**Background**

Small joinery and cabinet shops still drill panels on several machines, or queue for a nesting router that fills the workshop. Our dealers ask for a vertical CNC drilling centre: the panel stands on its long edge and one person loads it from the front. It should replace the line borer, hinge drill and grooving saw. We expect to sell 300 a year.

**Goals**

- Panels from 250 x 100 mm to 2,500 x 750 mm, 12 to 60 mm thick, up to 35 kg.
- Rows of face holes on the 32 mm system, 35 mm hinge cups, dowel holes centred in all four edges, 4 mm grooves, and routed contours.
- Positioning along and up the panel at 40 m/min or more.
- Holes within 0.2 mm in position and 0.5 mm in depth.
- Works cost below 36,000 euros.

**Constraints**

- Floor space 3.3 x 1.85 m, ceiling 2.5 m, mass at most 1,500 kg.
- The panel's lower edge rests no higher than 650 mm, so that one person can load it.
- Supply: 400 V three-phase, 11.5 kW; air at 7 bar through R 1/2.
- Extraction: 160 mm duct, 2,170 m³/h. The workshop is dusty.
- Customers' tools: drills with 10 mm shanks, 70 mm long; grooving saws 100 mm across; router cutters with 25 mm shanks.
- Guarding to ISO 19085-3.
- We are a medium-sized machine builder with milling, turning, sheet metal, welding, painting and assembly shops. Our largest mill takes 2 m. Regular suppliers offer castings, forgings, extrusions, mouldings, gears, heat treatment, grinding, electronics and catalogue parts.

**Design reasoning**

**What moves: the panel or the head**

The heaviest panel weighs 35 kg. A head with drills, a saw and a router will weigh about 125 kg with its slides (an estimate). If the panel stood still, that head and its column would travel 2.5 m, and I would have to guard the whole length. So the panel moves along the machine (X) past a fixed column. The head only climbs (Y) and feeds (Z). The price is that long panels run out beyond the ends.

The panel could be driven by friction rollers, but they slip, and I have 0.2 mm to keep. Instead a carriage grips it between a fixed datum jaw and an air-driven jaw. A 50 mm bore at 6 bar gives 1,178 N. With friction of 0.4 on both faces that holds 940 N.

The carriage weighs about 25 kg, so 60 kg moves. A 750 W servo gives 2.4 N m x 10 / 27 mm = 890 N at the rack, about 800 N after losses, or 13 m/s². At 3,000 rpm the 54 mm pinion runs 51 m/min. At the drive's peak of 1,400 N the panel's share is 1,400 x 35/60 = 820 N, still inside the grip. Travel is 2,300 mm. Panels above about 2 m must be gripped anew to drill both ends, while the front pressure plate holds them.

**Rollers that get out of the way**

The panel's lower edge runs 560 mm above the floor. The clamp must pass under that edge, exactly where the support rollers stand. Fixed rollers would leave a gap as long as the travel, so each of the 24 rollers sits on a sprung rocker. Ramps on the clamp's 12 mm throat plate push it down. Each roller bears about 100 N before it gives. A 750 x 60 mm panel at 700 kg/m³ puts 31 N on each at 100 mm pitch, and about 96 N beside the tool opening.

**Lifting the head**

The head weighs 1,230 N. A counterweight would add mass and guarding, so the motor carries it. A 10 mm lead screw would need 5,000 rpm for 50 m/min, but a screw with a 28 mm root over 1,290 mm whirls from about 3,200. With a 32 mm lead it turns at 1,560 rpm. The 2.5 kW servo drives it through a 36:48 belt: 8 x 4/3 x 2π / 0.032 = 2,090 N, about 1,800 N after losses. The motor hangs behind the column, so nothing of the drive stands above the roof. The screw hangs from a fixed bearing pair, and its lower bearing slides as the screw warms.

That lead lets the head drive the screw backwards. Holding it takes 1,230 x 0.032 / 2π = 6.3 N m at the screw; the motor's 15 N m brake gives 20 N m there. The brake acts through the belt, though, so a broken belt drops the head. It must be propped for service. A second spring-set brake of 15 N m must sit on the screw itself and set whenever a guard opens. The model that follows lacks this and the changes below; release waits for them all.

The column is a 300 x 200 x 8 mm tube. With 1,740 N at the top of the head's travel, 1,423 mm above its foot, it bends 0.08 mm. The 405 mm offset of the drill row twists it by another 0.05 mm.

**Seventeen spindles, one motor**

Thirteen face spindles form an L on the 32 mm grid, for rows along and up the panel, with the hinge cutter at the corner. Four more drive three double-ended edge heads and the saw. Seventeen small motors would eat the cost aim and barely fit the pitch. Gears of module 1 with 32 teeth have exactly 32 mm centres, so one 2.3 kW motor turns them all, with two idlers. Neighbours turn opposite ways, so the bits come in both hands.

Each spindle runs in a hardened sleeve that is also an air piston. It advances 60 mm with π/4 x 24² x 0.6 = 271 N, and its hexagon slides in the gear. With Z fully forward, idle tips stop 5 mm short of the panel and chosen ones reach 55 mm beyond its face. The holder takes 20 mm of a 70 mm bit, though, so holes stay under 50 mm deep. There is no mechanical lock: a bit pushed harder than 271 N gives way.

The block is four milled aluminium plates, dowelled together. Air reaches each piston through its hollow gear; a gallery milled in the guide plate feeds the air that pushes it back.

The 5 kW router has an 80 mm advance of its own, or its cutter would meet the panel during drilling. Z is a 20 x 5 screw on the same servo as X: 2.4 x 2π / 0.005 = 3,000 N, about 2,700 N after losses.

**Holding the panel against the thrust**

The drills push the panel toward the operator. A faced aluminium plate on four 25 mm rods presses from the front. Two 40 mm cylinders at 2 bar give 503 N, enough to seat a panel without bending it. Spring-set rod locks add 2 x 620 N, so it holds 1,740 N midway between them, or 217 N per bit for a row of eight. I estimate 150 N per bit; that is to be tested.

The cylinders stand on two 12 mm cross plates between the front posts. Each takes 870 N over 720 mm and bends 870 x 720³ / (192 x 210,000 x 14,400) = 0.56 mm with fixed ends. The 80 x 80 x 4 mm posts, free above 385 mm, lean another 0.6 mm at the upper plate.

**Making 300 a year**

A cast bed would need patterns and a mill larger than ours. The frame is sawn S235 tube, welded. No mill here takes 2.9 m, so the rail seats are finished first and then welded on; straightness rests on the welding jig. Slides are milled from aluminium plate. Guards are 2 mm sheet, laser-cut, folded and powder-coated. No part needs a mould. Rails, screws, servos, gearbox, router, valves and switchgear are bought.

One cable chain feeds the clamp from behind the front guards. Another climbs beside the column, and a loop goes on to the head. The extraction hose needs 1.8 m with the head at the bottom, so 1.95 m hangs in a bight when it is higher; thin spiral polyurethane bends that tightly.

The frame is welded, painted and levelled first. Then come the X axis and clamp, the Y and Z axes, and the drill block, built and closed on a bench. Pressure plate, back supports, cabinet and guards follow. A rear panel opens to the head for service.

**Check against the brief**

- Thickness 12 to 60 mm: met by the jaw; missed by the plate at 12 mm, where its stroke ends just as it touches. Cylinders of 60 mm stroke instead of 50 must cure that and the 1 mm gap under contours; they need room. 35 kg: met by the drive and grip figures.
- Largest panel: reach met, with a second grip for 2,500 mm. While an end is drilled, the panel stands up to 1.17 m beyond the machine, its centre about over the last roller. Whether the clamp keeps it level is to be tested. Fixed rollers 150 mm outside the ends must carry it, and safety scanners must stop X before it strikes anyone.
- Smallest panel: missed where a 250 mm panel is over 155 mm high, otherwise to be tested. In the 410 mm tool opening a 250 mm panel has no back support, and the pressure plate starts 155 mm above the panel's lower edge, so a 100 mm panel has only the clamp against the thrust. At 2 bar the plate would tip a 250 mm panel over 155 mm high into the opening, with 55 N m against the clamp's 27. It must be set and locked while such a panel still has the back support behind it, beside the opening; whether the panel then stays upright in the opening is to be tested.
- Face holes and 4 mm grooves: met where the pressure plate reaches; to be tested in the panel's lowest 155 mm, which it leaves free. The datum jaw covers 140 x 45 mm until the panel is gripped anew. Hinge cups: to be tested, with only 271 N behind the cutter.
- Centred edge holes: missed on the lower edge above 44 mm thickness. With the bit 22 mm in from the rear face, its head already passes 1 mm from the rear rail. The control must have thicker panels turned over, to drill that edge as their upper one. The other edges are in reach, but the hold on the panel is to be tested: 150 N on the upper edge adds about 107 N to the nearer roller beside the tool opening, and that gives way at 100 N. With 96 N of panel it bears 203 N, so the springs must hold 250 N. The clamp covers 260 mm of the lower edge until the panel is gripped anew; a 250 mm panel must be turned over.
- Contours: to be tested. Cutting through means drawing the plate back, which leaves the clamp alone; in front of a 60 mm panel the gap is then only 1 mm.
- 40 m/min: met, 50 on both axes.
- Position 0.2 mm: to be tested, because of the welded-on seats and the second grip.
- Depth 0.5 mm: missed at the full 1,740 N. Plates, posts and column give 0.56 + 0.6 + 0.13 = 1.3 mm, and the cylinders' preload takes up only about 0.3 of that. Stiffer plates and a tie from the posts to the rear frame are the first remedies.
- Floor space: met, 2,944 x 1,654 mm over hinges and cable gland; 3,244 mm with end rollers. Height: met, 2,200 mm at the duct hose.
- Mass: estimated at 1,250 kg, to be weighed.
- Loading height: met, 560 mm.
- 11.5 kW at 400 V: met if router and drills never cut together, since the motors' ratings add up to 11.3 kW before losses. Air: met with an R 1/2 inlet and a 7 bar regulator.
- Extraction: the 160 mm stub fits, with 32 m/s inside; dust capture is to be tested.
- Customers' tools: met for drills and router cutters. Saws fit only with a 22 mm bore and four countersunk M4 holes on a 34 mm circle. Other saws need a clamping flange and a hub for their bore.
- ISO 19085-3: missed at the slot, otherwise to be tested. The front door and tunnel lids are switched, but the panel slot is open along its top to within 240 mm of the tool opening. Its top must be covered to 850 mm, as ISO 13857 asks for an opening this wide. The clamp must then fetch short panels from the slot's end, since a 250 mm panel meets the stop pin 1.2 m inside, out of arm's reach.
- Works cost: not costed. The single drill motor, welded frame, absence of moulds and shared X and Z servo serve it.

design.py (build123d, millimetres) builds the pieces and their assembly, and ends with product, the parts list, where each made piece names the folder of its shop programs. Part 1 of 8:

FILE: design.py
"""Vertical CNC drilling centre for furniture panels.

x runs from the operator to the rear and is 0 on the panel's rear face; y runs along the panel and is 0 on the
cabinet door. The machine's X axis is y, its Y axis is z, and its Z axis is x. A piece that is used in several
places is drawn about its own origin; the others are drawn about the origin of their unit (machine, carriage, head).
"""
import math
from functools import cache
from typing import NamedTuple

from build123d import *


X, Y, Z = Vector(1, 0, 0), Vector(0, 1, 0), Vector(0, 0, 1)
CUT = Mode.SUBTRACT
ALONG_X, ALONG_Y = Rot(0, 90, 0), Rot(-90, 0, 0)  # turn a piece's own z into x, or into y


def about(middle, size):
    return (middle - size / 2, middle + size / 2)


def onward(start, size):
    return (start, start + size)


def mid(span):
    return (span[0] + span[1]) / 2


def size(span):
    return span[1] - span[0]


def inset(span, by):
    return (span[0] + by, span[1] - by)


def row(middle, pitch, count):
    return [middle + pitch * (k - (count - 1) / 2) for k in range(count)]


def twin(y):
    """The like place on the other side of the work centre."""
    return 2 * MID - y


def facing(point, way):
    """A place whose z points along way."""
    return Location(Plane(Vector(point), x_dir=Y if abs(way.X) > 0.5 else X, z_dir=way))


class Screws(NamedTuple):
    """A pattern of like screws: where their heads bear, and the way that their shanks point."""
    standard: str
    d: float
    length: float
    way: Vector
    points: list

    @property
    def places(self):
        return [facing(p, -self.way) for p in self.points]


def carried(places, *inner):
    """The places of what each of these copies carries."""
    return [p * q for p in places for q in inner]


CAP, BUTTON, SUNK = "ISO4762", "ISO7380", "ISO10642"
PITCH = {3: 0.5, 4: 0.7, 5: 0.8, 6: 1, 8: 1.25, 10: 1.5, 12: 1.75, 16: 2}
CLEAR = {3: 3.4, 4: 4.5, 5: 5.5, 6: 6.6, 8: 9, 10: 11, 12: 13.5}
CAP_HEAD = {3: 5.5, 4: 7, 5: 8.5, 6: 10, 8: 13, 10: 16, 12: 18}
BUTTON_HEAD = {3: 5.7, 4: 7.6, 5: 9.5, 6: 10.5, 8: 14, 10: 17.5, 12: 21}
COUNTERBORE = {3: 6.5, 4: 8, 5: 10, 6: 11, 8: 15, 10: 18}
KEY_SIZE = {3: 2.5, 4: 3, 5: 4, 6: 5, 8: 6, 10: 8, 12: 10}
KEYS = {14: (5, 2), 17: (5, 2), 20: (6, 2.5), 22: (6, 2.5)}  # DIN 6885: width, and height above the shaft
LEAD_IN = 0.5

# ---------------------------------------------------------------- sizes: the machine
LENGTH, WIDTH, HEIGHT = 2920, 1628, 1890
NEAR, REAR = -215, 950
FAR, MID, FRONT = NEAR + LENGTH, NEAR + LENGTH / 2, REAR - WIDTH
SHEET, THICK_SHEET = 2, 3
PANEL_EDGE = 560  # height of the panel's lower edge
PANEL_L, PANEL_H, PANEL_T, THINNEST, THICKEST = 480, 600, 19, 12, 60
PANEL_FEED = 1800  # from the work centre out of the machine
RING_FIT, SHRINK_FIT = 0.01, 0.04  # interference under bearing rings, and under hubs
RING_PLAY = 0.01  # round an outer ring that slides into its H7 seat
EDGE_BREAK, CORNER_RELIEF = 0.3, 1  # on the cut edges of sheet that a hand meets, and where two bends meet
HERE = [Pos()]

# ---------------------------------------------------------------- sizes: welded frame
BEAM_W, BEAM_H, BEAM_WALL, END_CAP = 80, 120, 4, 3
BASE_X, BASE_Z, BASE_Y = (-226, 948), onward(45, BEAM_H), 30
BASE_TOP = BASE_Z[1]
END_YS = [BASE_Y + BEAM_W / 2, twin(BASE_Y + BEAM_W / 2)]
POST_X, POST_WALL, OUTER_POST_TOP, TALL_POST_TOP = (48, 98), 3, 1487, 1870
LONG_XS = [BASE_X[0] + BEAM_W / 2, POST_X[0] + BEAM_W / 2, BASE_X[1] - BEAM_W / 2]
TOOL_GAP = about(MID, 410)  # opening in the back support
INNER_YS = [TOOL_GAP[0] - 45, TOOL_GAP[1] + 45]
FRONT_POST_X, FRONT_YS = (BASE_X[0] - BEAM_W, BASE_X[0]), row(MID, 800, 2)
FOOT_XS, FOOT_REACH, FOOT_D, STEM_D = (-155, 877), 35, 100, 16
BRACKET_X, BRACKET_DEPTH, BRACKET_Z, ANCHOR_AT, ANCHOR_D = (-65, 35), 85, (65, 85), (-45, -15), 14
X_BEAM_X, X_BEAM_Z, X_BEAM_Y, X_BEAM_WALL = (-186, -6), (305, 385), (NEAR + 10, FAR - 10), 5
NECK_X = onward(X_BEAM_X[0], 140)  # narrower in the tool gap, so that the lower edge bit reaches 22 into the panel's thickness
PEDESTAL_X = about(mid(X_BEAM_X), BEAM_H)
LEDGE, LEDGE_WALL = 40, 3
LEDGE_X, LEDGE_Z = (X_BEAM_X[0] - LEDGE, X_BEAM_X[0]), (X_BEAM_Z[1] - LEDGE, X_BEAM_Z[1])
PAD_X, PAD_L, PAD_H, PAD_ZS = (18, POST_X[0]), 140, 50, (420, 745, 936, 1455)
PAD_YS = [BASE_Y + PAD_L / 2, INNER_YS[0] + BEAM_W / 2 - PAD_L / 2]


class Guide(NamedTuple):
    """A profile rail and its block, to ISO 12090-1."""
    width: float
    height: float
    screw: float
    screw_l: float
    grip: float
    block_w: float
    block_l: float
    top: float
    holes: tuple
    depth: float


SIZE_20 = Guide(20, 17.5, 5, 20, 9, 44, 77.5, 30, (32, 36), 7)
SIZE_25 = Guide(23, 22, 6, 25, 13, 48, 84, 40, (35, 35), 9)
RAIL_PITCH = 60


class Servo(NamedTuple):
    flange: float
    length: float
    pilot: float
    circle: float
    screw: float
    shaft: float
    reach: float


SERVO_80, SERVO_130 = Servo(80, 140, 70, 90, 5, 19, 35), Servo(130, 240, 110, 145, 8, 22, 55)
SERVO_FLANGE = 10


class Support(NamedTuple):
    """A bearing unit of a ball screw, fixed (BK) or floating (BF); centre is the screw's height above its base, seat that of the screws' heads."""
    journal: float
    width: float
    centre: float
    length: float
    screw: float
    screw_l: float
    holes: tuple
    seat: float


BK15, BK20 = Support(15, 70, 28, 27, 6, 45, (54, 15), 31.5), Support(20, 88, 34, 35, 8, 50, (70, 19), 41.5)
BF20 = BK20._replace(length=26, holes=(70, 0))


class Pusher(NamedTuple):
    """A compact air cylinder."""
    side: float
    length: float
    rod: float
    holes: float
    screw: float


BORE_16, BORE_32, BORE_40 = Pusher(29, 55, 8, 18, 4), Pusher(45, 53, 16, 34, 6), Pusher(52, 90, 16, 40, 6)


def corners(circle):
    r = circle / 2 / math.sqrt(2)
    return [(a * r, b * r) for a in (-1, 1) for b in (-1, 1)]


# ---------------------------------------------------------------- sizes: X axis and clamp
X_TRAVEL, X_RAIL_XS, X_RAIL_HOLES = 2300, (-158, -48), 46
X_RAIL_L = X_RAIL_HOLES * RAIL_PITCH
# The rail seats are finished before they are welded on, since no mill here takes the whole frame
X_SEAT_Z, X_SEAT_SPANS = onward(X_BEAM_Z[1], 15), ((-178, -138), (-96, -36))
RACK_MODULE, PINION_TEETH, RACK_X, RACK_H, RACK_PITCH = 2, 27, (-92, -72), 20, 120
PINION_R = RACK_MODULE * PINION_TEETH / 2
CARRIAGE = Pos(0, MID, 0)
CARRIAGE_X, CARRIAGE_Y, CARRIAGE_Z = (-184, -24), about(0, 490), onward(X_SEAT_Z[1] + SIZE_20.top, 20)
X_BLOCK_YS, X_DRIVE_X, X_DRIVE_Y = (-120, 120), RACK_X[0] + RACK_MODULE - PINION_R, 200
GEARBOX_RATIO, GEARBOX_L, GEARBOX_PILOT, GEARBOX_SHAFT = 10, 100, 60, 20
THROAT_X, THROAT_Z, THROAT_L, RAMP_L, RAMP_TIP = (-180, 13), (PANEL_EDGE - 12, PANEL_EDGE), 260, 55, 3
THROAT_LEAD, JAW_LEAD = (10, 1), (15, 3)  # length and depth of the bevels that the panel slides in over
CLAMP_FOOT_X, JAW_L, JAW_H, JAW_T, FACING = (-172, -92), 140, 45, 12, 1
CLAMP_BODY_X, CLAMP_BODY_H, CLAMP_RODS, CLAMP_HOLES, CLAMP_PLATE = (-180, -90), 64, 110, 66, 12
JAW_X = onward(-PANEL_T - FACING - JAW_T, JAW_T)
JAW_RANGE = [PANEL_T - THICKEST - 1.5, PANEL_T - THINNEST + 0.5]
RAIL_END_X, RAIL_END_L, RAIL_END_W, RAIL_END_H = -52, 50, 28, 40
BUFFER_D, BUFFER_L, BUFFER_STUD, OVERRUN_GAP, END_STOP_T, X_STOP_REACH, Y_STOP_REACH = 40, 32, 18, 3, 20, 57, 24
CHAIN_X, CHAIN_H, CHAIN_R, CHAIN_LINK, CHAIN_TONGUE, CHAIN_WALL = (-222, -186), 28, 62, 40, 24, 3
CHAIN_BED, CHAIN_END = LEDGE_Z[1] + 2 * CHAIN_R, -95

# ---------------------------------------------------------------- sizes: back support and rollers
WALL_X, WALL_Y, WALL_Z = (PAD_X[0] - THICK_SHEET, PAD_X[0]), (X_BEAM_Y[0], TOOL_GAP[0]), (300, 1550)
WALL_STEP_Y, WALL_STEP_Z = 115, 765
STRIP_W, STRIP_SEAT, STRIP_ZS, STRIP_Y = 30, 7, (680, 860, 1120, 1380), (WALL_STEP_Y + 35, TOOL_GAP[0] - 5)
CHANNEL_X, CHANNEL_Z, CHANNEL_LIP, CHANNEL_SKIRT = (-44, WALL_X[0]), (462, 545), 20, 20
CHANNEL_YS, CHANNEL_L = [WALL_Y[0] + STRIP_W + 1, TOOL_GAP[1]], size(WALL_Y) - STRIP_W - 1
ROLLER_D, ROLLER_FIRST, ROLLER_PITCH, ROLLER_COUNT, PIN_D = 40, 25, 100, 12, 8  # the shortest panel stands on two rollers
ROLLER_LIFT = 1.2  # the spring takes up the play of the pins, and lifts the roller to the panel's edge
ROLLER_Z = PANEL_EDGE - 0.2 - ROLLER_LIFT - ROLLER_D / 2
ROCKER_W, ROCKER_Y, ROCKER_Z, ROCKER_BACK, ROCKER_ARM, ROCKER_RISE, ROCKER_TAIL = 54, (-62, 26), (-12, 21), 9, 50, 14, 18
ROCKER_X, PIVOT_Z = mid(CHANNEL_X) + THICK_SHEET / 2, ROLLER_Z - ROCKER_RISE
SPRING_D, SPRING_WIRE, SPRING_COILS, SPRING_FREE, SPRING_ARM, SEAT_FLANGE = 20, 2.5, 10, 65, 36, 1
SPRING_L = PIVOT_Z + ROCKER_Z[0] - CHANNEL_Z[0] - THICK_SHEET - 2 * SEAT_FLANGE
PIN_GRIP, PIN_HOLE, AXLE_L, CLIP_GROOVE, CLIP_D, CLIP_T = WALL_X[1] - CHANNEL_X[0] + 0.3, PIN_D + 0.25, 55, 6, 12, 0.7
GAP_COVER_X, GAP_COVER_Z = (WALL_X[1] + 1, POST_X[0] + 22), (280, 760)
STOP_AT, STOP_STROKE, SENSOR_AT = (WALL_X[1], 915, PANEL_EDGE + 60), 20, 70

# ---------------------------------------------------------------- sizes: counter-pressure unit
TAPE_T, TAPE_W = 1, 19
COUNTER_FACE, COUNTER_FACING, COUNTER_T = -PANEL_T - 1, 4, 20
COUNTER_X = onward(COUNTER_FACE - COUNTER_FACING - TAPE_T - COUNTER_T, COUNTER_T)
COUNTER_Y, COUNTER_Z = about(MID, 560), (715, 1450)
# The plate draws back from the panel while an edge head works beside it
COUNTER_RANGE = [-THICKEST - 1 - COUNTER_FACE, -THINNEST - COUNTER_FACE]
PUSHER_BORE, PUSHER_PISTON = 40, onward(6 - COUNTER_RANGE[0], 16)  # the cylinders' stroke ends the plate's travel
ROD_LOCK_L = 34  # on each cylinder's nose: once the plate is set to the panel, a spring locks the rod against the tools' thrust
HOUSING_X, HOUSING_Y, HOUSING_Z, HOUSING_L = (-184, -30), WALL_STEP_Y, (795, 1540), 830
BAR_X, BAR_H, BAR_ZS = onward(COUNTER_X[0] - 40, 40), 25, (815, 985, 1160, 1404)
BAR_STRIP_Y, BAR_STRIP_H = (HOUSING_Y + 35, COUNTER_Y[0] - 15), 40
STAY_AT = (mid(BAR_X), HOUSING_Y + HOUSING_L - 30)
BRIDGE_X, BRIDGE_H, BRIDGE_ZS = onward(FRONT_POST_X[1], 12), 100, (900, 1280)
GUIDE_ROD_D, GUIDE_ROD_L, GUIDE_YS = 25, 215, row(MID, 460, 2)
BUSH_D, BUSH_L, BUSH_SQUARE, BUSH_FLANGE, BUSH_CIRCLE = 40, 112, 48, 8, 51  # LMK25L, whose two ball sets carry the overhung plate

# ---------------------------------------------------------------- sizes: drill block
# About the head's origin: the corner spindle, on the front of the guide plate.
# The faces between its four plates are milled flat, and a film of anaerobic sealant keeps the air in
GRID, ROW_COUNT, COLUMN_COUNT = 32, 8, 6
HEAD_X, HEAD_Y, HEAD_Z = 190, MID - GRID * (ROW_COUNT - 1) / 2, 1000
HEAD = Pos(HEAD_X, HEAD_Y, HEAD_Z)
FACE_CELLS = [(i, 0) for i in range(ROW_COUNT)] + [(0, -j) for j in range(1, COLUMN_COUNT)]
SAW_CELL, EDGE_CELLS, IDLER_CELLS, MOTOR_CELL = (3, -2), [(3, 1), (3, 2), (-1, -2)], [(3, -1), (6, -1)], (6, -2)
ANGLE_CELLS = [SAW_CELL] + EDGE_CELLS
CELLS = FACE_CELLS + ANGLE_CELLS
GALLERY_RUNS = [((0, 0), (7, 0)), ((0, 0), (0, -5)), ((3, 0), (3, 2)), ((-1, -2), (5, -2))]
RETURN_CELL, GALLERY_W, GALLERY_DEPTH, BYPASS_D, BYPASS_DEPTH = (5, -2), 8, 3, 30, 4
BLOCK_Y, BLOCK_Z, BLOCK_R = (-56, 252), (-184, 88), 6
GUIDE_X, BARREL_X, CASE_X, COVER_X = (0, 20), (20, 100), (100, 126), (126, 140)
ADVANCE, SLEEVE_D, PISTON_D, SLEEVE_NOSE, EDGE_EXTRA = 60, 24, 28, -28, 45
SLEEVE_WAIST, SLEEVE_BORE, SLEEVE_SHOULDER, PISTON_RING_X = 17, 20, 33, 90
SEAL_D, SEAL_W, ROTARY_SEAL_W, RETAINER_X = 30, 4, 3, (-4, 0)
RETAINER_OUTLINE = [(-30, -184), (34, -184), (34, -100), (130, -100), (130, -32), (250, -32), (250, 32), (130, 32), (130, 88), (66, 88), (66, 32), (-30, 32), (-30, -28), (-54, -28), (-54, -100), (-30, -100)]
RETAINER_SPOTS = [(-20, 20), (48, 22), (176, 22), (240, -20), (144, -22), (80, -22), (22, -48), (22, -144), (-32, -88), (76, 48), (116, 80), (96, -88)]
SPINDLE_D, SPINDLE_HEX, SPINDLE_TAIL, NOSE_THREAD, NOSE_L = 10, 11, 120, 8, 12
HOLDER_D, HOLDER_L, SHANK_D, SHANK_IN, BIT_L = 18, 35, 10, 20, 70
TIP_X = SLEEVE_NOSE - HOLDER_L + SHANK_IN - BIT_L
GEAR_MODULE, GEAR_TEETH, GEAR_X, GEAR_HUB, GEAR_NOSE, GEAR_HEX_L = 1, 32, (111, 123), 17, 42, 16
GEAR_BEARING_XS, GEAR_ROOM_D, GEAR_ROOM_X, GEAR_RELIEF_D = (105, COVER_X[0]), 37, 110, 21.5
BEARINGS = {"6004": (20, 42, 12), "6800": (10, 19, 5), "6803": (17, 26, 5), "6900": (10, 22, 6), "7004": (20, 42, 12)}
GEAR_BEARING_W, GEAR_END_PLAY, GEAR_SEAL_D = BEARINGS["6803"][2], 0.2, 24
GEAR_SEAL_XS = (GEAR_BEARING_XS[0] - ROTARY_SEAL_W, GEAR_BEARING_XS[1] + GEAR_BEARING_W + GEAR_END_PLAY)
DRILL_MOTOR = Servo(100, 200, 50, 110, 6, 14, COVER_X[1] - GEAR_X[0])
ANGLE_L, ANGLE_W, ANGLE_Z, ANGLE_NOSE, ANGLE_CAP, TORQUE_ROD_AT, TORQUE_ROD_D = 60, 30, (-15, 38), 24, 5, 22, 8
ANGLE_SCREW_L, ANGLE_SCREW_AT = 16, (ANGLE_Z[1] - ANGLE_NOSE) / 2
DOG_D, DOG_L, DOG_HOLE, DOG_DEPTH = 3.5, 2.5, 3.6, 1.5  # the point of a set screw ISO 4028 M5, and its hole in the sleeve
MITRE_TEETH, MITRE_FACE, TORQUE_ROD_BORE = 20, 3, TORQUE_ROD_D + 0.05
SAW_D, SAW_T, SAW_BORE, SAW_FLANGE_D, SAW_FLANGE_L, SAW_CIRCLE = 100, 4, 22, 46, 14, 34
STACK_SPOTS = [(-40, -168), (-40, 72), (48, 72), (236, 72), (236, -168), (150, -168), (150, 40), (48, -32)]
FRONT_DOWELS, REAR_DOWELS, DOWEL_D, DOWEL_L = [(-36, -130), (196, 64)], [(-36, 40), (200, -160)], 8, 20
VALVES_AT, HEAD_SLICES, MAIN_SLICES, VALVE_PLUGS, PLUG_L = (COVER_X[1], 78, -132), 10, 5, (-10, 10), 12
SLICE_W, VALVE_H, VALVE_DEPTH, VALVE_BASE, VALVE_ROWS = 10, 64, 46, 11, (18, -18)

# ---------------------------------------------------------------- sizes: router, Z axis and Y axis
Z_PLATE_X, Z_PLATE_Y, Z_PLATE_Z = (BARREL_X[0], 400), onward(BLOCK_Y[1], 25), (-150, 250)
ROUTER_Z, ROUTER_BODY, ROUTER_X, ROUTER_ADVANCE = 175, 110, (30, 310), 80
ROUTER_RAIL_X, ROUTER_RAIL_HOLES, ROUTER_RAIL_ZS, ROUTER_BLOCK_XS = 200, 6, row(ROUTER_Z, 90, 2), (160, 290)
ROUTER_PLATE_X, ROUTER_PLATE_Z = (115, 335), (104, 246)
ROUTER_PLATE_Y = onward(Z_PLATE_Y[0] - SIZE_20.top - 15, 15)
ROUTER_Y = ROUTER_PLATE_Y[0] - ROUTER_BODY / 2
LUG_X, LUG_Z, FEEDER_X, FEEDER_W, FEEDER_H = (226, 256), (54, 94), (270, 396), 40, 56
FEEDER_Y = Z_PLATE_Y[0] - FEEDER_W / 2
Z_RANGE, Z_LEAD, Z_SCREW_D = [-72, 78], 5, 20
Z_RAIL_X, Z_RAIL_HOLES, Z_RAIL_ZS, Z_BLOCK_XS = 258, 8, (-90, 170), (170, 340)
SLIDE_X, SLIDE_Y, SLIDE_Z = (-54, 521), onward(Z_PLATE_Y[1] + SIZE_20.top, 45), (-120, 205)
TRENCH_Z, TRENCH_FLOOR = (-10, 90), SLIDE_Y[0] + 25
Z_SCREW_Y, Z_SCREW_Z, Z_NUT_X, Z_SUPPORT_X, Z_SCREW_START = TRENCH_FLOOR - BK15.centre, mid(TRENCH_Z), (300, 340), 436, 203
Z_BUFFER_L, Z_STOP_X = 14, (171, 201)
Z_MOTOR_PLATE = onward(SLIDE_X[1], 12)
COUPLING_X, COUPLING_D = (478, 514), 40
# The screw hangs from a fixed bearing unit, and its lower end runs in a floating one.
# It turns at 1560 rpm for 50 m/min; its root of 28, over 1290 from nut to bearing, whirls from 3200 rpm.
Y_RANGE, Y_LEAD, Y_SCREW_D, Y_SHOULDER_D, Y_SHOULDER_L = [-620, 600], 32, 32, 25, 1
Y_NUT_D, Y_NUT_FLANGE, Y_NUT_CIRCLE, Y_NUT_L, Y_BUFFER_AT = 50, 80, 65, 78, 62
Y_RAIL_XS, Y_BLOCK_ZS, Y_RAIL_HOLES, Y_NUT_Z = (146, 366), (-50, 130), 26, (20, 60)
Y_SEAT_Y, Y_SEAT_W = onward(HEAD_Y + SLIDE_Y[1] + SIZE_25.top, 25), 40
COLUMN_X, COLUMN_Y, COLUMN_Z, COLUMN_WALL = about(HEAD_X + mid(Y_RAIL_XS), 300), onward(Y_SEAT_Y[1], 200), (BASE_TOP + 12, 1800), 8
Y_RAIL_Z = COLUMN_Z[1] - Y_RAIL_HOLES * RAIL_PITCH / 2
Y_SCREW_Y, Y_SUPPORT_ZS, COLUMN_TOP = COLUMN_Y[0] - BK20.centre, (310, 1745), onward(COLUMN_Z[1], 12)
Y_FLOATING_Z = about(Y_SUPPORT_ZS[0] + BF20.length / 2, BEARINGS["6004"][2])
Y_PAIR_Z, Y_PAIR_SHOULDER = about(BK20.length / 2, 2 * BEARINGS["7004"][2]), 36  # the two bearings in the BK20, from its lower face
Y_COVER_Z, Y_COVER_CIRCLE = onward(BK20.length + 0.2, 8), 54  # the gap lets the cover squeeze the outer rings
Y_COLLAR_D, Y_LOCKNUT_Z, Y_LOCKNUT_FLATS, Y_LOCKNUT_PITCH = 26, 44, 30, 1
Y_RING_D, Y_RING_T = 28, 2  # support ring, DIN 988
Y_TAIL_D, Y_CLIP_GROOVE, Y_CLIP_D, Y_CLIP_T, Y_CLIP_PLAY = 16, 12, 23, 1.3, 0.15  # DIN 6799
Y_CLIP_Z = onward(Y_FLOATING_Z[0] - Y_RING_T - Y_CLIP_PLAY - Y_CLIP_T, Y_CLIP_T)
BELT_CENTRES, BELT_W, BELT_BACK, PULLEY_Z, PULLEY_SEAT = 310, 25, 1.7, COLUMN_TOP[1] + 14, 17
PULLEY_TEETH, PULLEY_DS = (48, 36), (75.3, 56.2)  # HTD 5M: the screw's, and the motor's
Y_MOTOR_Y, BELT_TAKE_UP, PULLEY_SCREW_L, SLIP_FIT, LOW_KEY = Y_SCREW_Y + BELT_CENTRES, 10, 12, 0.02, 1.3
NUT_FLANGE, LOCKNUT = 10, 11
Y_CHAIN_X, Y_CHAIN_Y, Y_CHAIN_R, Y_CHAIN_TOP = onward(COLUMN_X[1] + 20, 70), HEAD_Y + SLIDE_Y[1] + CHAIN_H / 2, 90, HEAD_Z + 70
Y_CHAIN_BACK = Y_CHAIN_Y + 2 * Y_CHAIN_R + CHAIN_H / 2
HOOD_X, HOOD_Y, HOOD_Z, HOOD_LIP = (30 - HEAD_X, SLIDE_X[0] + 40), (-87, SLIDE_Y[0]), (-200, 258), 35
OUTLET_D, OUTLET_X, OUTLET_Z, OUTLET_L = 160, 20, -90, 40
HOSE_BIGHT, HOSE_WAY = (630, 540, 720), Vector(9, -2, 3).normalized()  # where the slack of the inner hose hangs
SHOE_YS, SHOE_D, SHOE_T, SHOE_ROD_OUT, SHOE_STROKE = (HOOD_Y[0] + 20, HOOD_Y[1] - 20), 30, 10, 6, 16

# ---------------------------------------------------------------- sizes: cabinet and enclosure
CABINET_X, CABINET_Y, CABINET_Z, DOOR_DEPTH = (100, REAR), (22, 422), (425, HEIGHT), 20
CABINET_HINGE_ZS, LOCK_AT, SWITCH_AT, SOCKET_AT = (600, 1160, 1715), (163, 1149), (244, 1295), (361, 1143)
CLIPBOARD_X, CLIPBOARD_Z = (415, 645), (1412, 1740)
PLINTH_FLANGE, AIR_INLET_AT, BLANK_AT = 32, (151, 215), (208, 214)
EYE_SPOTS = [(915, 75), (915, 370)]
MOUNT_Y, MOUNT_X, MOUNT_Z = onward(CABINET_Y[1] - SHEET - 15 - THICK_SHEET, THICK_SHEET), inset(CABINET_X, 35), (620, 1850)
CABLE_PORTS, CABLE_PORT_D = [(x, 520) for x in (560, 660, 760)], 60
ROOM_Y, ROOM_FLANGE = (CABINET_Y[1] + 2, 1950), 30  # the head's enclosure
SERVICE_Y, SERVICE_Z = (820, 1620), (400, 1700)
STUB_AT, STUB_D, STUB_TOP, DUCT_TOP = (788, 640), 160, 2105, 2200
CONDUIT_AT, CONDUIT_D, TUBE_Y, TUBE_Z, TUBE_D = (62, 200), 40, 52, 1866, 38

# ---------------------------------------------------------------- sizes: tunnel, front hood and console
TUNNEL_X, TUNNEL_Z, LID_SEAM, TUNNEL_NOTCH = (LEDGE_X[0] - SHEET, -61), (LEDGE_Z[0], 785), 720, -88
LID_HINGE_XS, HINGE_W, HINGE_T, HINGE_HOLES, HINGE_AXIS = row(mid(TUNNEL_X), 108, 2), 50, 6, 30, 6
GUARD_TOP, GUARD_RETURN, GUARD_Y, DOOR_GAP = HOUSING_Z[1] + 5, HOUSING_X[0] + 4, HOUSING_Y - 4, 2
LID_L, KNOB_Y = GUARD_Y - DOOR_GAP - NEAR, 140
LID_SWITCH_W, LID_SWITCH_H, LID_SWITCH_T, LID_SWITCH_HOLES, LID_SWITCH_GAP, LID_SWITCH_Y, STUD_D, STUD_L = 36, 26, 13, 22, 3, 80, 4, 25
FRONT_HOOD_Y, FRONT_HOOD_Z = (FRONT_YS[0] - BEAM_W / 2 - SHEET, FRONT_YS[1] + BEAM_W / 2 + SHEET), (190, 1876)
FRONT_DOOR_X, FRONT_DOOR_Z, FRONT_HINGE_ZS = (FRONT_POST_X[0] - 34, FRONT_POST_X[0] - 2), 795, (900, 1750)
SIDE_WINDOWS, SIDE_WINDOW_Z, PANE, PANE_LAP = [(-155, -28)], (1580, 1834), 4, 20
CONSOLE_X, CONSOLE_Y, CONSOLE_Z, CONSOLE_SEAM = (-330, TUNNEL_X[0]), (0, 760), (190, HEIGHT), -286
CONSOLE_HINGE_ZS = (216, 1030, 1858)
GUARD_TIE_Y, GUARD_TIE_ZS, GUARD_TIE_T, INTERLOCK_H, TARGET_T = 700, (1070, 1480), 8, 30, 8
MONITOR_X, MONITOR_Z, MONITOR_R, RIM_W, RIM_T = (-392, CONSOLE_X[0]), (1268, HEIGHT), 42, 14, 4
SCREEN_Y, SCREEN_Z, BUTTON_Y, BUTTON_ZS = about(330, 480), about(1570, 275), 670, (1420, 1560, 1620, 1680)
CONSOLE_PORT, LEAD_PORT_D = (70, 1625), 16
VENT_AT, VENT_SIZE, VENT_T = (140, 1760), 150, 8
TRAY_Y, TRAY_Z = (80, 650), (1050, 1085)
TRAY_UNDER, TRAY_BAR_X, TRAY_SCREW_Z = TRAY_Z[1] - THICK_SHEET, onward(CONSOLE_X[0] + SHEET, 12), 1068
SHELF_X, SHELF_Y, SHELF_Z, SHELF_TRAVEL = (-650, -410), (-140, 200), (1056, 1076), 215
RUNNER_Y, SHELF_PIN_Y, SHELF_SLOT = (85, 425), 110, 6.5
KEYBOARD_X, KEYBOARD_Y, MOUSE_AT = (-585, -435), (100, 560), (-535, 30)


# ---------------------------------------------------------------- where the copies stand
def cell_place(cell):
    """A spindle's axis. Neighbours are turned by half a tooth, so that their gears mesh."""
    return HEAD * Pos(0, cell[0] * GRID, cell[1] * GRID) * ALONG_X * Rot(0, 0, 180 / GEAR_TEETH * (sum(cell) % 2))


def nose(cell):
    return SLEEVE_NOSE - EDGE_EXTRA * (cell in EDGE_CELLS)


def angle_place(cell):
    """An angle head: its z along the spindle, its x along the cross spindle."""
    way = Y if cell[1] > 0 else Z
    return HEAD * Location(Plane((nose(cell) - ANGLE_NOSE, cell[0] * GRID, cell[1] * GRID), x_dir=way, z_dir=X))


def rail_screws(guide, rails, holes):
    points = [(p * Pos(0, y, guide.grip)).position for p in rails for y in row(0, RAIL_PITCH, holes)]
    return Screws(CAP, guide.screw, guide.screw_l, -Plane(rails[0]).z_dir, points)


def block_screws(guide, blocks, length):
    a, b = guide.holes
    points = [(p * Pos(x, y, guide.top + length - guide.depth + 1)).position for p in blocks for x in about(0, a) for y in about(0, b)]
    return Screws(CAP, guide.screw, length, -Plane(blocks[0]).z_dir, points)


def support_screws(unit, places):
    points = [(p * Pos(x, unit.centre - unit.seat, z)).position for p in places for x in about(0, unit.holes[0]) for z in sorted(set(about(unit.length / 2, unit.holes[1])))]
    return Screws(CAP, unit.screw, unit.screw_l, Plane(places[0]).y_dir, points)


def on_face(place, standard, d, length, spots, height):
    """Screws that point down a piece's own z."""
    return Screws(standard, d, length, -Plane(place).z_dir, [(place * Pos(*s, height)).position for s in spots])


def in_head(standard, d, length, way, points):
    return Screws(standard, d, length, way, [(HEAD * Pos(*p)).position for p in points])


END_BEAMS = [Pos(mid(BASE_X), y, mid(BASE_Z)) for y in END_YS]
BASE_CAPS = [Pos(x, y, mid(BASE_Z)) for x in inset(BASE_X, END_CAP / 2) for y in END_YS]
LONG_BEAMS = [Pos(x, MID, mid(BASE_Z)) for x in LONG_XS]
CROSS_BEAMS = [Pos(mid(LONG_XS[1:]), y, mid(BASE_Z)) for y in (*inset(COLUMN_Y, BEAM_W / 2), ROOM_Y[1] - SHEET - BEAM_W / 2)]
SHORT_BEAMS = [Pos(mid(LONG_XS[:2]), y, mid(BASE_Z)) for y in FRONT_YS]
PEDESTALS = [Pos(mid(PEDESTAL_X), y, BASE_TOP) for y in END_YS + FRONT_YS]
TIES = [Pos(PEDESTAL_X[1], y, BASE_TOP + BEAM_W / 2) for y in END_YS]
FEET = [Pos(x, y, 0) for y in (BASE_Y - FOOT_REACH, twin(BASE_Y - FOOT_REACH)) for x in FOOT_XS]
FOOT_BRACKETS = [p * Pos(0, 0, mid(BRACKET_Z)) * turn for p, turn in zip(FEET, (Rot(), Rot(0, 180, 0), Rot(180, 0, 0), Rot(0, 0, 180)))]
X_BEAMS = [Pos(0, X_BEAM_Y[0], mid(X_BEAM_Z)), Pos(0, X_BEAM_Y[1], mid(X_BEAM_Z)) * Rot(180, 0, 0)]
X_BEAM_CAPS = [Pos(mid(X_BEAM_X), y, mid(X_BEAM_Z)) for span in (X_BEAM_Y, TOOL_GAP) for y in inset(span, -END_CAP / 2)]
X_SEATS = [Pos(0, y, 0) for y in row(MID, X_RAIL_L / 2, 2)]
OUTER_POSTS, INNER_POSTS = ([Pos(mid(POST_X), y, BASE_TOP) for y in ys] for ys in (END_YS, INNER_YS))
FRONT_POSTS = [Pos(mid(FRONT_POST_X), FRONT_YS[0], mid((BASE_Z[0], TALL_POST_TOP))), Pos(mid(FRONT_POST_X), FRONT_YS[1], mid((BASE_Z[0], TALL_POST_TOP))) * Rot(0, 0, 180)]
WALL_PADS = [Pos(mid(PAD_X), y, z) for y in PAD_YS + [twin(y) for y in PAD_YS] for z in PAD_ZS]
GUARD_TIES = [Pos(FRONT_POST_X[1] + GUARD_TIE_T / 2, y, z) * turn for y, turn in ((GUARD_TIE_Y, Rot()), (twin(GUARD_TIE_Y), Rot(180, 0, 0))) for z in GUARD_TIE_ZS]
BRIDGES = [Pos(BRIDGE_X[0], MID, z) for z in BRIDGE_ZS]
Y_SEATS = [Pos(HEAD_X + x, Y_SEAT_Y[0], Y_RAIL_Z) for x in Y_RAIL_XS]

X_RAILS = [Pos(x, MID, X_SEAT_Z[1]) for x in X_RAIL_XS]
X_BLOCKS = carried(X_RAILS, *[Pos(0, y, 0) for y in X_BLOCK_YS])
X_DRIVE = CARRIAGE * Pos(X_DRIVE_X, X_DRIVE_Y, CARRIAGE_Z[1]) * Rot(0, 180, 0)
X_MOTOR = X_DRIVE * Pos(0, 0, -GEARBOX_L)
RAIL_ENDS = [Pos(RAIL_END_X, y, X_BEAM_Z[1]) for y in about(MID, X_RAIL_L + RAIL_END_L + 10)]
# A buffer: its z toward the slide that it stops, its x away from the foot of its end stop.
X_BUFFERS = [Location(Plane((mid(CARRIAGE_X), y, X_BEAM_Z[1] + X_STOP_REACH), x_dir=Z, z_dir=way))
             for y, way in zip(inset(about(MID, X_TRAVEL + size(CARRIAGE_Y)), -OVERRUN_GAP - BUFFER_L), (Y, -Y))]
# A cable chain's end link: its floor on z = 0, the chain leaving along +y. The fixed end comes first.
X_CHAIN_ENDS = [Pos(mid(CHAIN_X), MID + CHAIN_END + CHAIN_TONGUE, z) for z in (LEDGE_Z[1], CHAIN_BED)]
Y_CHAIN_ENDS = [Location(Plane((mid(Y_CHAIN_X), y, Y_CHAIN_TOP - 30), x_dir=x, z_dir=z)) for y, x, z in ((Y_CHAIN_BACK, -X, -Y), (HEAD_Y + SLIDE_Y[1], X, Y))]
Y_RAILS = [Location(Plane(p.position, x_dir=X, z_dir=-Y)) for p in Y_SEATS]
Y_BLOCKS = carried(Y_RAILS, *[Pos(0, HEAD_Z + z - Y_RAIL_Z, 0) for z in Y_BLOCK_ZS])
Y_SCREW = Pos(mid(COLUMN_X), Y_SCREW_Y, 0)
Y_NUT = Y_SCREW * Pos(0, 0, HEAD_Z + Y_NUT_Z[0])
Y_SUPPORTS = [Y_SCREW * Pos(0, 0, z) for z in Y_SUPPORT_ZS]
Y_FLOATING = Y_SCREW * Pos(0, 0, Y_FLOATING_Z[0])
Y_PAIR = [Y_SUPPORTS[1] * Pos(0, 0, z) for z in (Y_PAIR_Z[0], mid(Y_PAIR_Z))]
Y_MOTOR = Pos(mid(COLUMN_X), Y_MOTOR_Y, COLUMN_TOP[0])
PULLEYS = [Y_SCREW * Pos(0, y, PULLEY_Z) for y in (0, BELT_CENTRES)]
Y_BUFFERS = [Location(Plane((x, COLUMN_Y[0] - Y_STOP_REACH, HEAD_Z + z), x_dir=-Y, z_dir=way)) for x in about(mid(COLUMN_X), 2 * Y_BUFFER_AT)
             for z, way in zip(inset((Y_RANGE[0] + Y_NUT_Z[0], Y_RANGE[1] + Y_NUT_Z[1]), -OVERRUN_GAP - BUFFER_L), (Z, -Z))]
Z_RAILS = [HEAD * Location(Plane((Z_RAIL_X, SLIDE_Y[0], z), x_dir=-Z, z_dir=-Y)) for z in Z_RAIL_ZS]
Z_BLOCKS = carried(Z_RAILS, *[Pos(0, x - Z_RAIL_X, 0) for x in Z_BLOCK_XS])
Z_SCREW = HEAD * Pos(0, Z_SCREW_Y, Z_SCREW_Z) * ALONG_X
Z_NUT, Z_SUPPORT = Z_SCREW * Pos(0, 0, Z_NUT_X[0]), Z_SCREW * Pos(0, 0, Z_SUPPORT_X)
Z_BUFFERS = [Z_SCREW * Pos(0, 0, x) for x in (Z_STOP_X[1], Z_SUPPORT_X - Z_BUFFER_L)]
Z_MOTOR = Z_SCREW * Pos(0, 0, Z_MOTOR_PLATE[1]) * Rot(0, 180, 0)
ROUTER_RAILS = [HEAD * Location(Plane((ROUTER_RAIL_X, Z_PLATE_Y[0], z), x_dir=-Z, z_dir=-Y)) for z in ROUTER_RAIL_ZS]
ROUTER_BLOCKS = carried(ROUTER_RAILS, *[Pos(0, x - ROUTER_RAIL_X, 0) for x in ROUTER_BLOCK_XS])
ROUTER = HEAD * Pos(0, ROUTER_Y, ROUTER_Z) * ALONG_X

SPINDLES = [cell_place(c) for c in CELLS]
NOSES = [cell_place(c) * Pos(0, 0, nose(c)) for c in CELLS]
SHORT_SPINDLES, LONG_SPINDLES = SPINDLES[:-len(EDGE_CELLS)], SPINDLES[-len(EDGE_CELLS):]
SPINDLE_BEARINGS = [q for p, n in zip(SPINDLES, NOSES) for q in (n, p * Pos(0, 0, SLEEVE_SHOULDER))]
GEAR_BEARINGS = carried([cell_place(c) for c in CELLS + IDLER_CELLS], *[Pos(0, 0, x) for x in GEAR_BEARING_XS])
SPINDLE_SEALS = carried(NOSES, Pos(0, 0, BEARINGS["6800"][2]))
GEAR_SEALS = carried(SPINDLES, *[Pos(0, 0, x) for x in GEAR_SEAL_XS])
DRILL_DRIVE = cell_place(MOTOR_CELL) * Pos(0, 0, COVER_X[1]) * Rot(0, 180, 0)
ANGLE_HEADS = [angle_place(c) for c in ANGLE_CELLS]
SLEEVES = SPINDLES[:len(FACE_CELLS)] + [p * Pos(0, 0, ANGLE_NOSE - nose(c)) for p, c in zip(ANGLE_HEADS, ANGLE_CELLS)]  # each turned to its head's set screw
CROSS_ENDS = carried(ANGLE_HEADS, Pos(ANGLE_L / 2, 0, 0) * Rot(0, -90, 0), Pos(-ANGLE_L / 2, 0, 0) * Rot(0, 90, 0))  # z points into the head
HOLDERS = NOSES[:len(FACE_CELLS)] + CROSS_ENDS[2:]
LEFT_HAND = [sum(c) % 2 == 1 for c in FACE_CELLS] + [False, True, True, False, True, False]
SAW = CROSS_ENDS[1]
STACK_DOWELS = [HEAD * Pos(x - DOWEL_L / 2, y, z) * ALONG_X for x, spots in ((GUIDE_X[1], FRONT_DOWELS), (BARREL_X[1], REAR_DOWELS), (CASE_X[1], REAR_DOWELS)) for y, z in spots]
PORTS = [HEAD * Pos(COVER_X[1], i * GRID, j * GRID) * ALONG_X for i, j in CELLS] + [HEAD * Pos(0, RETURN_CELL[0] * GRID, RETURN_CELL[1] * GRID) * Rot(0, -90, 0)]
HEAD_VALVES = HEAD * facing(VALVES_AT, X)
MAIN_VALVES = facing((CABINET_X[1] - 2 - THICK_SHEET, 250, 300), -X)
STOP = facing(STOP_AT, -X) * Rot(0, 0, 45)  # its two screws lie level, above the passing jaw
SHOE_CYLINDERS = [HEAD * facing((HOOD_X[0] + SHEET, y, 0), -X) for y in SHOE_YS]
SHOES = carried(SHOE_CYLINDERS, Pos(0, 0, SHOE_ROD_OUT))

GAP_COVERS = [Pos(0, y, 0) for y in (BASE_Y - THICK_SHEET / 2, twin(BASE_Y - THICK_SHEET / 2))]
WALLS = [Pos(mid(WALL_X), MID, 0), Pos(mid(WALL_X), MID, 0) * Rot(0, 0, 180)]
STRIPS = [Pos(0, y, z) for y in (mid(STRIP_Y), twin(mid(STRIP_Y))) for z in STRIP_ZS]
LOW_BARS = [Pos(0, y, mid((WALL_Z[0], WALL_STEP_Z - 20))) for y in (WALL_Y[0] + STRIP_W / 2, twin(WALL_Y[0] + STRIP_W / 2))]
HIGH_BARS = [Pos(0, y, mid((WALL_STEP_Z + 15, WALL_Z[1]))) for y in (WALL_STEP_Y + STRIP_W / 2, twin(WALL_STEP_Y + STRIP_W / 2))]
CHANNELS = [Pos(0, y, 0) for y in CHANNEL_YS]
STATIONS = [ROLLER_FIRST + ROCKER_ARM + k * ROLLER_PITCH for k in range(ROLLER_COUNT)]
ROCKERS = carried(CHANNELS, *[Pos(ROCKER_X, y, PIVOT_Z) for y in STATIONS])
ROLLERS = carried(ROCKERS, Pos(0, -ROCKER_ARM, ROCKER_RISE) * ALONG_X)
ROCKER_PINS = carried(ROCKERS, ALONG_X, Pos(0, ROCKER_TAIL, ROCKER_Z[0] - PIN_D / 2) * ALONG_X)
PIN_HEADS = carried(ROCKER_PINS, Pos(0, 0, CHANNEL_X[0] - ROCKER_X))
SPRINGS = carried(ROCKERS, Pos(0, -SPRING_ARM, ROCKER_Z[0] - SEAT_FLANGE - SPRING_L))
SPRING_SEATS = SPRINGS + carried(SPRINGS, Pos(0, 0, SPRING_L) * Rot(180, 0, 0))
CHANNEL_CAPS = [Pos(0, y, 0) for y in (CHANNEL_YS[0] - THICK_SHEET / 2, twin(CHANNEL_YS[0] - THICK_SHEET / 2))]

BARS = [Pos(mid(BAR_X), MID, z) for z in BAR_ZS]
BAR_STRIPS = [Pos(BAR_X[1], y, z) for y in (mid(BAR_STRIP_Y), twin(mid(BAR_STRIP_Y))) for z in BAR_ZS[1:]]
BUSHES = [facing((BRIDGE_X[0], y, z), -X) for y in GUIDE_YS for z in BRIDGE_ZS]
GUIDE_RODS = [facing((COUNTER_X[0], y, z), -X) for y in GUIDE_YS for z in BRIDGE_ZS]
PUSHERS = [facing((BRIDGE_X[1], MID, z), X) for z in BRIDGE_ZS]
STAYS = [Pos(STAY_AT[0], y, BAR_ZS[-1] + BAR_H / 2) for y in (STAY_AT[1], twin(STAY_AT[1]))]

# A hinge: its pin along its own y, its z away from the sheet, the moving leaf on -x.
CONSOLE_HINGES = [Location(Plane((CONSOLE_SEAM, CONSOLE_Y[0], z), x_dir=X, z_dir=-Y)) for z in CONSOLE_HINGE_ZS]
LID_HINGES = [Location(Plane((x, y, LID_SEAM), x_dir=-Z, z_dir=way)) for y, way in ((NEAR, -Y), (FAR, Y)) for x in LID_HINGE_XS]
FRONT_HINGES = [Location(Plane((FRONT_POST_X[0] - 1, FRONT_HOOD_Y[1], z), x_dir=X, z_dir=Y)) for z in FRONT_HINGE_ZS]
HINGES = CONSOLE_HINGES + LID_HINGES + FRONT_HINGES
CABINET_HINGES = [Pos(CABINET_X[1], DOOR_DEPTH + 1, z) for z in CABINET_HINGE_ZS]
PLINTH_SIDES = [Pos(CABINET_X[0], mid((BASE_Y + SHEET, CABINET_Y[1])), 0), Pos(BASE_X[1], mid((BASE_Y + SHEET, CABINET_Y[1])), 0) * Rot(0, 0, 180)]
HOOD_SIDES = [Pos(0, y, 0) for y in inset(FRONT_HOOD_Y, SHEET / 2)]
WINDOW_TAPES, SIDE_PANES = ([Pos(0, y, 0) for y in inset(FRONT_HOOD_Y, SHEET + depth)] for depth in (TAPE_T / 2, TAPE_T + PANE / 2))
RIMS = [Pos(0, y, 0) for y in inset(CONSOLE_Y, RIM_T / 2)]
CHEEK_TAPES, CHEEKS = ([Pos(0, y, 0) for y in inset(CONSOLE_Y, RIM_T + depth)] for depth in (TAPE_T / 2, TAPE_T + PANE / 2))
RUNNERS = [Pos(SHELF_X[0], mid(RUNNER_Y), TRAY_UNDER), Pos(SHELF_X[1], mid(RUNNER_Y), TRAY_UNDER) * Rot(0, 0, 180)]


def on_mount(x, z):
    """A device on the cabinet's mounting plate: its y up, its z toward the door."""
    return Location(Plane((x, MOUNT_Y[0], z), x_dir=X, z_dir=-Y))


class Device(NamedTuple):
    width: float
    height: float
    depth: float
    places: list


# The cabinet's contents
SERVO_DRIVE = Device(75, 250, 200, [on_mount(x, 1660) for x in row(300, 100, 3)])
INVERTER = Device(130, 280, 180, [on_mount(x, 1660) for x in row(620, 160, 2)])
RESISTOR = Device(60, 260, 45, [on_mount(x, 1660) for x in row(842, 68, 2)])  # the router's, and the Y axis's
FILTER = Device(80, 220, 110, [on_mount(210, 1290)])
COMPUTER = Device(230, 170, 90, [on_mount(760, 1290)])
DEVICES = [SERVO_DRIVE, INVERTER, RESISTOR, FILTER, COMPUTER]
DIN_ZS, DIN_L = (1000, 740), 660
DIN_RAILS = [on_mount(mid(MOUNT_X), z) for z in DIN_ZS]
DUCTS, DUCT_L, DUCT_W, DUCT_H, DUCT_SCREWS = [on_mount(mid(MOUNT_X), z) for z in (1455, 1125, 870)], 740, 40, 60, 680
BREAKER = Device(54, 90, 70, [on_mount(x, DIN_ZS[0]) for x in row(320, 58, 4)])
CONTACTOR = Device(45, 85, 95, [on_mount(x, DIN_ZS[0]) for x in row(520, 55, 2)])
SUPPLY = Device(65, 125, 120, [on_mount(660, DIN_ZS[0])])
SAFETY_RELAY = Device(45, 100, 115, [on_mount(770, DIN_ZS[0])])
BUS_TERMINALS = Device(216, 100, 70, [on_mount(700, DIN_ZS[1])])
MAIN_BREAKER = Device(54, 90, 70, [on_mount(541, DIN_ZS[1])])
TERMINALS = Device(240, 60, 48, [on_mount(370, DIN_ZS[1])])
BOARD, BOARD_SIZE, BOARD_HOLES, STANDOFF_L = on_mount(460, 1290), (130, 80), (120, 70), 10
BOARD_SUPPLY, BOARD_INPUT, BOARD_OUTPUTS = (-45, 28), (12, 28), [(x, -28) for x in (-20, 8, 36)]  # pin 1 of each plug
DUCT_Y, RISER_XS, FLOOR_PORT = MOUNT_Y[0] - DUCT_H / 2, inset(CABINET_X, 22), (450, 300)
STANDOFFS = carried([BOARD], *[Pos(x, y, -THICK_SHEET) for x in about(0, BOARD_HOLES[0]) for y in about(0, BOARD_HOLES[1])])
MOUNT_SPOTS = [(x, z) for x in inset(MOUNT_X, 20) for z in (MOUNT_Z[0] + 20, mid(MOUNT_Z) - 30, MOUNT_Z[1] - 20)]
MOUNT_BARS = [Pos(x, MOUNT_Y[1], 0) for x in inset(MOUNT_X, 20)]
VENTS = [facing((CONSOLE_X[1], *VENT_AT), X), facing((REAR, 220, 1650), X), facing((REAR, 220, 700), X)]
AIR_UNIT = facing((CABINET_X[0] + THICK_SHEET, 250, 300), X)
STOP_BUTTON = facing((MONITOR_X[0], BUTTON_Y, BUTTON_ZS[0]), -X)
PUSH_BUTTONS = [facing((MONITOR_X[0], BUTTON_Y, z), -X) for z in BUTTON_ZS[1:]]
INTERLOCK = facing((mid(FRONT_POST_X), FRONT_YS[0] + BEAM_W / 2, 1100), Y)
LIDS = [Pos(mid(TUNNEL_X), NEAR, LID_SEAM), Pos(mid(TUNNEL_X), FAR, LID_SEAM) * Rot(0, 0, 180)]
LID_SWITCHES, LID_TARGETS = ([facing((TUNNEL_X[0] + SHEET, y, z), X) for y in (LID_SWITCH_Y, twin(LID_SWITCH_Y))] for z in about(LID_SEAM, LID_SWITCH_H + LID_SWITCH_GAP))
SWITCH_STUDS, TARGET_STUDS = (carried(places, *[Pos(x, 0, -SHEET) for x in about(0, LID_SWITCH_HOLES)]) for places in (LID_SWITCHES, LID_TARGETS))
KNOBS = [facing((TUNNEL_X[0], y, mid((LID_SEAM, TUNNEL_Z[1]))), -X) for y in (NEAR + KNOB_Y, FAR - KNOB_Y)]
PLUGS = [facing((BLANK_AT[0], BASE_Y, BLANK_AT[1]), -Y), facing((TUNNEL_X[1] - 14, NEAR, 560), -Y), facing((TUNNEL_X[1] - 14, FAR, 560), Y)]
CABINET_LOCK = Location(Plane((LOCK_AT[0], 0, LOCK_AT[1]), x_dir=-X, z_dir=-Y))
CONSOLE_LOCK = Location(Plane((CONSOLE_X[0], CONSOLE_Y[1] - 44, LOCK_AT[1]), x_dir=Y, z_dir=-X))
MAIN_SWITCH, SERVICE_SOCKET = (facing((x, 0, z), -Y) for x, z in (SWITCH_AT, SOCKET_AT))
KEY_SWITCH = facing((CONSOLE_X[0], 60, TRAY_Z[0] - 22), -X)
